**Hand-over note: shaft bushing for conveyor drives**

The customer runs a group of packaging plants. Their chain and belt conveyors have sprockets and pulleys on 1-1/8 in keyed shafts, and fitters change them often. They want a tapered flanged bushing, interchangeable with QD size SD, that locks a hub to the shaft. Volume is 3,000 a year in this one bore.

**It must fit**
- Shaft: 28.575 mm, at most 0.013 mm under, with a 1/4 in square key to ANSI B17.1. Keys are cut to length on site.
- Hub: taper seat 31.75 mm long, 1 in 16 on diameter. Its taper line reaches 55.56 mm diameter 3.2 mm in front of the hub face.
- Hub screws: three 1/4-20 UNC at 120 degrees on a 68.26 mm circle, tightened dry to 12.2 N·m. Most hubs have tapped holes. Some have clear holes and are screwed from behind. Screws and lock washers come with the hub.
- Fitters use a 7/16 in socket, 16 mm outside.

**It must do**
- Carry 500 N·m, starts included.
- Come off with the hub's own screws. The guards leave no room for a puller.
- Go back on the same size of shaft ten times.
- Stay put, with its key and a 15 kg pulley, on a vertical shaft while the fitter aligns the drive.
- Stay within 90 mm diameter and 52 mm along the shaft, with nothing proud of its rim to catch a sleeve.
- Keep for a year in a dry store without rust. Drives run indoors and dry.

**Money**
Works cost of at most EUR 18, and at most EUR 2,000 for special tooling.

**Our side**
We are a mid-sized transmission parts maker with gear cutting, milling, heat treatment, turning, broaching, grinding, presses and surface finishing. Foundries, forges, steel stockists, platers and fastener wholesalers supply us.

# The design

## What the screws and the taper give

The hub fixes the taper and the screws, so the available force is settled first. At 12.2 N·m, with a dry torque factor of 0.2, each 1/4 in screw pulls 12.2 / (0.2 × 0.00635) = 9.6 kN. Three give 28.8 kN.

A taper of 1 in 16 on diameter has a half angle of 1.8 degrees. I take dry friction as 0.12, a friction angle of 6.8 degrees, so the taper locks itself. The total force pressing on the barrel is 28.8 / (1/32 + 0.12) = 190 kN.

I size the bushing for 565 N·m (5,000 lbf·in), 13 percent over the request. The taper has no key, so friction must carry everything there: 190 kN × 0.12 × 27.2 mm = 620 N·m. That is enough with dry faces.

## Letting the bore close

The bore must slide on and then grip. I allow it 0 to +0.03 mm, so on the smallest shaft the largest bore has to close by 0.043 mm.

An uncut sleeve is the simplest body, but it fails here. Squeezing a plain ring of 28.6 mm bore and 54.4 mm outside by 0.043 mm takes about 110 MPa on the outside. The screws give 190 kN over π × 54.4 × 31.75 mm, or 35 MPa. The sleeve would never touch that shaft.

So the body is slit once, through flange and barrel. I estimate that closing then takes 26 kN of the 190 kN. The slit narrows by π × 0.043 = 0.14 mm at the bore and somewhat more at the rim. A 2 mm slit, a stock saw width, stays well open.

The slit could run through the keyway, but it would then also split any thread above the key. I put it opposite. The wall behind the keyway is 9.9 mm at mid-barrel against 12.9 mm elsewhere, so it serves as the hinge.

## Sharing the torque at the shaft

The remaining 164 kN at the bore carries 164 × 0.12 × 14.3 mm = 280 N·m by friction. That is short of the request, so the key must work too.

If an oily shaft left the key to carry all 565 N·m, the force on it would be 565 / 0.0143 = 39.5 kN. The keyway's flank bears on 3.18 mm of key height over the bore's length, about 145 mm² after the end chamfers, which gives 273 MPa. Mild steel at 235 MPa yield would be crushed, even at 500 N·m. Normalised C45 yields at 305 MPa or more, so the body is C45.

The keyway is 6.40 mm wide, 0.05 mm over the key. Its floor stands 0.25 mm clear of the key, so the bore closes on the shaft and not on the key.

## Length: flush with the back of the hub

I put the flange's shoulder where the taper reaches 55.56 mm, which leaves a 3.2 mm gap to the hub. Closing by 0.043 mm draws the hub in by 16 × 0.043 = 0.7 mm, so 2.5 mm remains, less a little as the hub stretches. The gap must never shut, or the screws would pull on the flange instead of the taper. The R 1.5 root fillet fits inside it.

The barrel is 34.9 mm long: the gap plus the seat. Using the whole 52 mm would put it 6 mm out of the hub's back. On hubs screwed from behind, the 16 mm socket reaches in to 26.1 mm from the axis, and the barrel there has a radius of about 26.5 mm. It would foul. Flush, it stands out only about 1 mm when clamped, less than a lock washer's thickness.

## Nine holes in the flange

Three plain holes would serve tapped hubs, but then removal needs a puller. I alternate three plain 7.1 mm holes with three tapped 1/4-20 holes, 60 degrees apart. Screws pass through the plain holes into tapped hubs, or come from behind a clear-hole hub into the flange's threads. Both faces are countersunk, since screws enter from either.

To release a tapped hub, the same screws go into the flange's threads and push on the hub's face. Breaking the taper takes 190 × (0.12 − 1/32) = 17 kN, or 5.6 kN per screw, less than in tightening.

On a clear-hole hub those threads face the clear holes, and a jacking screw would run into them. So three more tapped holes stand 18 degrees on from the first three, 10.7 mm away. There a screw meets solid metal on both kinds of hub, with about 4 mm between its edge and a 7.1 mm clear hole. Midway between the other holes, one of the three would fall on the slit or the set screw's hole. At 18 degrees the nearest keeps 2.9 mm of wall to the slit.

The flange is 81.0 mm across, the series size, and leaves 1.75 mm of flat outside the countersinks. Going to 90 mm would only need thicker bar. It is 11.1 mm thick, which leaves 9.7 mm of full thread. Counting three quarters of the thread's cylinder, 9.6 kN shears it at about 65 MPa.

## Holding the key and the pulley during alignment

A shaft collar would hold the pulley up, but at about 13 mm wide it brings the length to 59 mm, over the limit. A set screw on the key takes no length. The hub covers the barrel, so the screw goes in radially from the flange's rim, halfway through the thickness.

It is a bought 1/4-20 × 3/8 in cup-point socket screw. At 6.8 N·m it presses with about 5.3 kN, which holds 5.3 × 0.12 = 640 N by friction. The pulley and bushing weigh about 155 N.

The wall above the keyway is 23.1 mm. Only the inner 11 mm is tapped. The outer 12.1 mm is drilled 7.1 mm clear, with the same drill as the plain holes. Tightened on the key, the screw ends 13.9 mm below the rim.

## Bar, casting or forging

A sawn slug of 85 × 49 mm weighs 2.2 kg for a body of 0.80 kg. At an assumed EUR 1.2 per kg, the swarf costs about EUR 1.7. Forging dies would use up the EUR 2,000 tooling allowance. An iron casting needs a pattern, costs more per kilogram, and still has every working face to machine. Bar fits the cost aim best.

The bar is bought normalised, because locked-in stress would move the bore when it is slit. The first chucking drills the slug, faces the flange and turns the rim. The second turns taper, shoulder and bore together, so they run true to each other. The straight, open keyway is broached. Flange holes and set screw hole are drilled and tapped with shared tools, and a vee cutter chamfers the slit's edges on the flange face and engraves a warning there. The slit is sawn last, so the body is a closed ring for all the other cuts.

Zinc plating would build up on the taper, bore and threads. Black oxide hardly changes the sizes, and with oil it suits a dry store.

## Order of assembly

At the factory the set screw is run in from the rim until its point is level with the keyway's floor. The body is then oiled and boxed.

On site the fitter degreases bore, shaft and tapers, sets the bushing in the hub and starts the screws. The unit slides over shaft and key. The set screw is tightened, a fifth of a turn from its shipped place, and holds the unit while the drive is checked for alignment; it is eased for any correction. Then the cap screws are tightened in turn to 12.2 N·m. The gap is checked last.

## Check against the brief

- **Shaft, key, hub and screw fits:** met, for both kinds of hub. The smallest bore has no clearance on the largest shaft, and may need easing with a wedge in the slit.
- **500 N·m:** met by calculation. The taper carries 620 N·m dry; at the bore, key and friction share the load.
- **Off with the hub's own screws:** met by calculation on tapped hubs, and on clear-hole hubs where the fitter can reach the flange's face; a rusted taper will need more force, to be tested. Missed where a hub screwed from behind has that face turned to a bearing or frame, as the model has nothing that releases it from behind. Before release for clear-hole hubs, the customer has to say whether their drives leave 52 mm in front of the flange, which the hub's screw needs to go in, head included, and room for the socket and its drive over the head, which stands 38 mm out when the screw meets the hub.
- **Ten refits:** to be tested. I estimate a closing stress of 200 MPa behind the keyway and 300 MPa beside the set screw hole, close to yield.
- **Holding 15 kg on a vertical shaft:** met by calculation, 640 N against 155 N.
- **Room:** met, 81.0 mm diameter and 46.0 mm long.
- **Nothing proud of the rim:** met by the bushing, whose set screw ends below the rim. On tapped hubs the corners of the hub's own screw heads come level with it.
- **A year in store:** to be tested.
- **EUR 18 and EUR 2,000 tooling:** not costed. Bar stock and shared tools serve both.

Three trade-offs remain. A looser shaft, such as h8, will leave a small permanent set beside the set screw hole. Lubricant on the taper raises the wedge force and can burst a hub, so the bushing must be fitted dry. The box will be gone by the first refit, so the flange's face carries the warning: DEGREASE TAPERS above the bore and FIT DRY below it, about 2.5 mm high and engraved 0.2 mm deep. The set screw's socket lies deep, so the fitter needs a 1/8 in T-handle key that reaches 17 mm below the rim. Turned by its short arm of about 20 mm, a bent key would take 340 N to reach 6.8 N·m. We send each plant one T-handle key per fitter with its first delivery.

design.py (build123d, millimetres) builds the pieces and their assembly, and ends with product, the parts list, where each made piece names the folder of its shop programs. Its other words: bodies: what moves as one, the first standing still; joints: a tree, each at 0 in the pose drawn; order: each copy with the way it comes from, and how far; show: about six seconds of the product at work; stands: false if it is held, hung or bolted down; mounted: what a wall, door or bench holds; comes_out: pulls right out; part_of: the larger machine; yearly: how many are made in a year; spec: the ratings, loads, sizes and flows of such a product.

FILE: design.py
"""QD tapered flanged bushing, size SD, for a 1-1/8 in keyed shaft.

Three cap screws, fitted on site, draw a hub up the self-locking taper: the slit narrows and the bore grips the shaft.
"""
from math import sqrt

from build123d import *

INCH = 25.4

# Flange and barrel: QD size SD, which is size SDS with a longer barrel
FLANGE_D = (3 + 3 / 16) * INCH
FLANGE_T = 7 / 16 * INCH
LENGTH = (1 + 13 / 16) * INCH
BARREL_L = LENGTH - FLANGE_T  # ends flush with a 1-1/4 in hub that stands 1/8 in off the flange
BARREL_D = (2 + 3 / 16) * INCH  # at the flange
TAPER = 1 / 16  # on the diameter
TIP_D = BARREL_D - BARREL_L * TAPER
RIM_CHAMFER = 0.6
TIP_CHAMFER = 0.5  # outside and inside
ROOT_R = 1.5  # fillet that takes the cap screws' pull, within the gap between flange and hub
SLIT_W = 2
SLIT_CHAMFER = 0.5  # on the flange face

# Bore and keyway: a 1-1/8 in shaft with a 1/4 in square key, ANSI B17.1
BORE_D = (1 + 1 / 8) * INCH
BORE_TOLERANCE = 0.03  # over size
BORE_CHAMFER = 1.5
KEY_W = INCH / 4
KEY_TOP = sqrt(BORE_D**2 - KEY_W**2) / 2 + KEY_W / 2  # from the axis
KEYWAY_W = KEY_W + 0.05  # slides over the key
KEY_FLOOR = KEY_TOP + 0.25  # clear of the key, so that the bore closes on the shaft

# Flange holes: QD size SD, for three 1/4-20 UNC cap screws
BOLT_CIRCLE = (2 + 11 / 16) * INCH
BOLTS = 3
BOLT_D = INCH / 4
BOLT_PITCH = INCH / 20
PLAIN_D = 7.1
SINK_D = 8
BACK_SINK_D = 7.5  # leads in the screws that come through the hub
TAPPED_ANGLE = 30  # from the keyway
PLAIN_ANGLE = TAPPED_ANGLE + 180 / BOLTS
JACK_ANGLE = TAPPED_ANGLE + 18  # faces solid metal on tapped and clear-hole hubs, and misses the slit

# Warning engraved on the flange face, between the bore and the screw heads
MARK_SIZE = 3.5
MARK_Y = 20.5  # above and below the axis
MARK_DEPTH = 0.2

# Set screw over the key: 1/4-20 UNC x 3/8 in, cup point, ASME B18.3
SET_D = INCH / 4
SET_PITCH = INCH / 20
SET_L = 3 / 8 * INCH
SET_CHAMFER = 0.6
SOCKET_AF = INCH / 8
SOCKET_DEPTH = 3.2
CUP_D = 3.2
CUP_DEPTH = 1

# Its hole, from the rim to the keyway
SET_Z = -FLANGE_T / 2
SET_THREAD_L = 11  # tapped length above the keyway
SET_WALL = FLANGE_D / 2 - KEY_FLOOR
SET_RELIEF_L = SET_WALL - SET_THREAD_L  # drilled clear and countersunk like a plain hole
SET_ON_KEY = 360 * (KEY_FLOOR - KEY_TOP) / SET_PITCH  # degrees from the keyway's floor, where the point stands as shipped

BOLT_PULL = 9600  # N, each cap screw at 12.2 N m
FRICTION = 0.12  # dry taper
WEDGE_FORCE = BOLTS * BOLT_PULL / (TAPER / 2 + FRICTION)  # N, all round the barrel
CLOSING_FORCE = 26000  # N of that, to close the largest bore on the smallest h6 shaft
SECTORS = 6
RATED_TORQUE = 565e3  # N mm, size SD

ON_BASE = (Align.CENTER, Align.CENTER, Align.MIN)


def make_body():
    """Flange face on z = 0, barrel toward -z, keyway toward +x, slit toward -x."""
    with BuildPart() as body:
        with BuildSketch(Plane.XZ) as section:
            mouth, tail = (BORE_D / 2, 0), (BORE_D / 2, -LENGTH)
            tip, root = (TIP_D / 2, -LENGTH), (BARREL_D / 2, -FLANGE_T)
            Polygon(mouth, tail, tip, root, (FLANGE_D / 2, -FLANGE_T), (FLANGE_D / 2, 0), align=None)
            chamfer(section.vertices().group_by(Axis.X)[-1], RIM_CHAMFER)
            for corner, size in ((mouth, BORE_CHAMFER), (tail, TIP_CHAMFER), (tip, TIP_CHAMFER)):
                chamfer(section.vertices().sort_by_distance((*corner, 0))[0], size)
            fillet(section.vertices().sort_by_distance((*root, 0))[0], ROOT_R)
        revolve(axis=Axis.Z)

        # Tapped and plain holes in turn, to draw the hub on and to jack it off; screws enter from either side.
        # The third set jacks off hubs whose clear holes face the first
        for d, angle in ((BOLT_D, TAPPED_ANGLE), (PLAIN_D, PLAIN_ANGLE), (BOLT_D, JACK_ANGLE)):
            with PolarLocations(BOLT_CIRCLE / 2, BOLTS, angle):
                CounterSinkHole(d / 2, SINK_D / 2, counter_sink_angle=90)
                with Locations(Plane((0, 0, -FLANGE_T), z_dir=(0, 0, -1))):
                    CounterSinkHole(d / 2, BACK_SINK_D / 2, FLANGE_T, counter_sink_angle=90)

        # Keyway, and the slit opposite it with its chamfers
        with BuildSketch():
            Rectangle(KEY_FLOOR, KEYWAY_W, align=(Align.MIN, Align.CENTER))
            Rectangle(FLANGE_D, SLIT_W, align=(Align.MAX, Align.CENTER))
        extrude(amount=-LENGTH, mode=Mode.SUBTRACT)
        with BuildSketch(Plane.YZ):
            RegularPolygon(SLIT_W / 2 + SLIT_CHAMFER, 4)
        extrude(amount=-FLANGE_D / 2, mode=Mode.SUBTRACT)

        # Set screw hole, from the rim into the keyway
        with Locations(Plane((FLANGE_D / 2, 0, SET_Z), z_dir=(1, 0, 0))):
            CounterSinkHole(PLAIN_D / 2, SINK_D / 2, SET_RELIEF_L, counter_sink_angle=90)
            Hole(SET_D / 2, SET_WALL)

        # Warning on the flange face
        with BuildSketch():
            for words, y in (("DEGREASE TAPERS", MARK_Y), ("FIT DRY", -MARK_Y)):
                with Locations((0, y)):
                    Text(words, MARK_SIZE)
        extrude(amount=-MARK_DEPTH, mode=Mode.SUBTRACT)
    return body.part


def make_set_screw():
    """Cup point on z = 0, socket toward +z."""
    with BuildPart() as screw:
        Cylinder(SET_D / 2, SET_L, align=ON_BASE)
        chamfer(screw.edges().sort_by(Axis.Z)[0], (SET_D - CUP_D) / 2)
        chamfer(screw.edges().sort_by(Axis.Z)[-1], SET_CHAMFER)
        Cone(CUP_D / 2, 0, CUP_DEPTH, align=ON_BASE, mode=Mode.SUBTRACT)
        with BuildSketch(Plane.XY.offset(SET_L)):
            RegularPolygon(SOCKET_AF / 2, 6, major_radius=False)
        extrude(amount=-SOCKET_DEPTH, mode=Mode.SUBTRACT)
    return screw.part


# Axis level, as on its shaft: flange face toward +x, slit toward -y
AXIS_H = FLANGE_D / 2
SET_POINT = (SET_Z, KEY_FLOOR, AXIS_H)

if __name__ == "__main__":
    assembly = Compound(children=[
        Location((0, 0, AXIS_H), (0, 90, 90)) * make_body(),  # Body-1
        Location(SET_POINT, (-90, 0, 0)) * make_set_screw(),  # Set screw-1
    ])

product = {
    "name": "QD tapered flanged bushing, SD x 1-1/8 in",
    "yearly": 3000,
    "part_of": "belt or chain drive",
    # Three 1/4-20 x 1-7/8 in cap screws and lock washers go in with the host's hub
    "pieces": {
        "Body": {"folder": "body", "material": "steel C45", "finish": "blackened steel"},
        "Set screw": {"bought": "socket set screw 1/4-20 UNC x 3/8 in, cup point", "material": "alloy steel 42CrMo4", "finish": "blackened steel",
                      "threads": [{"male": True, "d": SET_D, "pitch": SET_PITCH, "from": [0, 0, SET_L], "to": [0, 0, 0]}]},
    },
    "bodies": {"bushing": ["Body-1"], "set screw": ["Set screw-1"]},
    # Inward, the set screw's travel ends on the host shaft's key
    "joints": [{"name": "set screw", "type": "screw", "on": "bushing", "moves": "set screw", "at": SET_POINT, "axis": [0, -1, 0],
                "pitch": SET_PITCH, "range": [-360 * (SET_THREAD_L / SET_PITCH + 1), SET_ON_KEY], "comes_out": True}],
    "order": [{"put": ["Body-1"]}, {"put": ["Set screw-1"], "from": [0, 1, 0], "travel": SET_WALL}],
    "show": [{"move": {"set screw": -2880}, "seconds": 2}, {"move": {"set screw": SET_ON_KEY}, "seconds": 3}, {"move": {"set screw": 0}, "seconds": 1}],
    "stands": False,
    "mounted": ["Body-1"],  # wedged between the host's shaft and hub, and turning with them
    "spec": {"size": [LENGTH, FLANGE_D, FLANGE_D], "grams": 805,
             # Size SD has the taper, flange and bolt circle of size SDS
             "mates": [["Body-1", "QD bush SDS"], ["Body-1", "1/4-20"], ["Body-1", f"PCD {BOLT_CIRCLE:g}"],
                       ["Body-1", "ANSI B17.1 bore 1-1/8 in, key 1/4 in"]],
             "loads": [*[{"on": "Body-1", "newtons": BOLT_PULL, "way": [-1, 0, 0], "at": [-FLANGE_T / 2, hole.position.X, AXIS_H + hole.position.Y]}
                         for hole in PolarLocations(BOLT_CIRCLE / 2, BOLTS, TAPPED_ANGLE)],
                       # The hub presses on the taper, and the shaft bears against the bore
                       *[{"on": "Body-1", "newtons": force / SECTORS, "way": [0, out * ray.position.X, out * ray.position.Y],
                          "at": [-FLANGE_T - BARREL_L / 2, r * ray.position.X, AXIS_H + r * ray.position.Y]}
                         for force, r, out in ((WEDGE_FORCE, (BARREL_D + TIP_D) / 4, -1), (WEDGE_FORCE - CLOSING_FORCE, BORE_D / 2, 1))
                         for ray in PolarLocations(1, SECTORS, 180 / SECTORS)],
                       # All the torque is put on the keyway's flank; friction in the bore really carries half of it
                       {"on": "Body-1", "newtons": RATED_TORQUE / (BORE_D / 2), "way": [0, 0, 1], "at": [-LENGTH / 2, (BORE_D / 2 + KEY_FLOOR) / 2, AXIS_H + KEYWAY_W / 2]},
                       {"joint": "set screw", "newton_metres": 6.8}]},
}
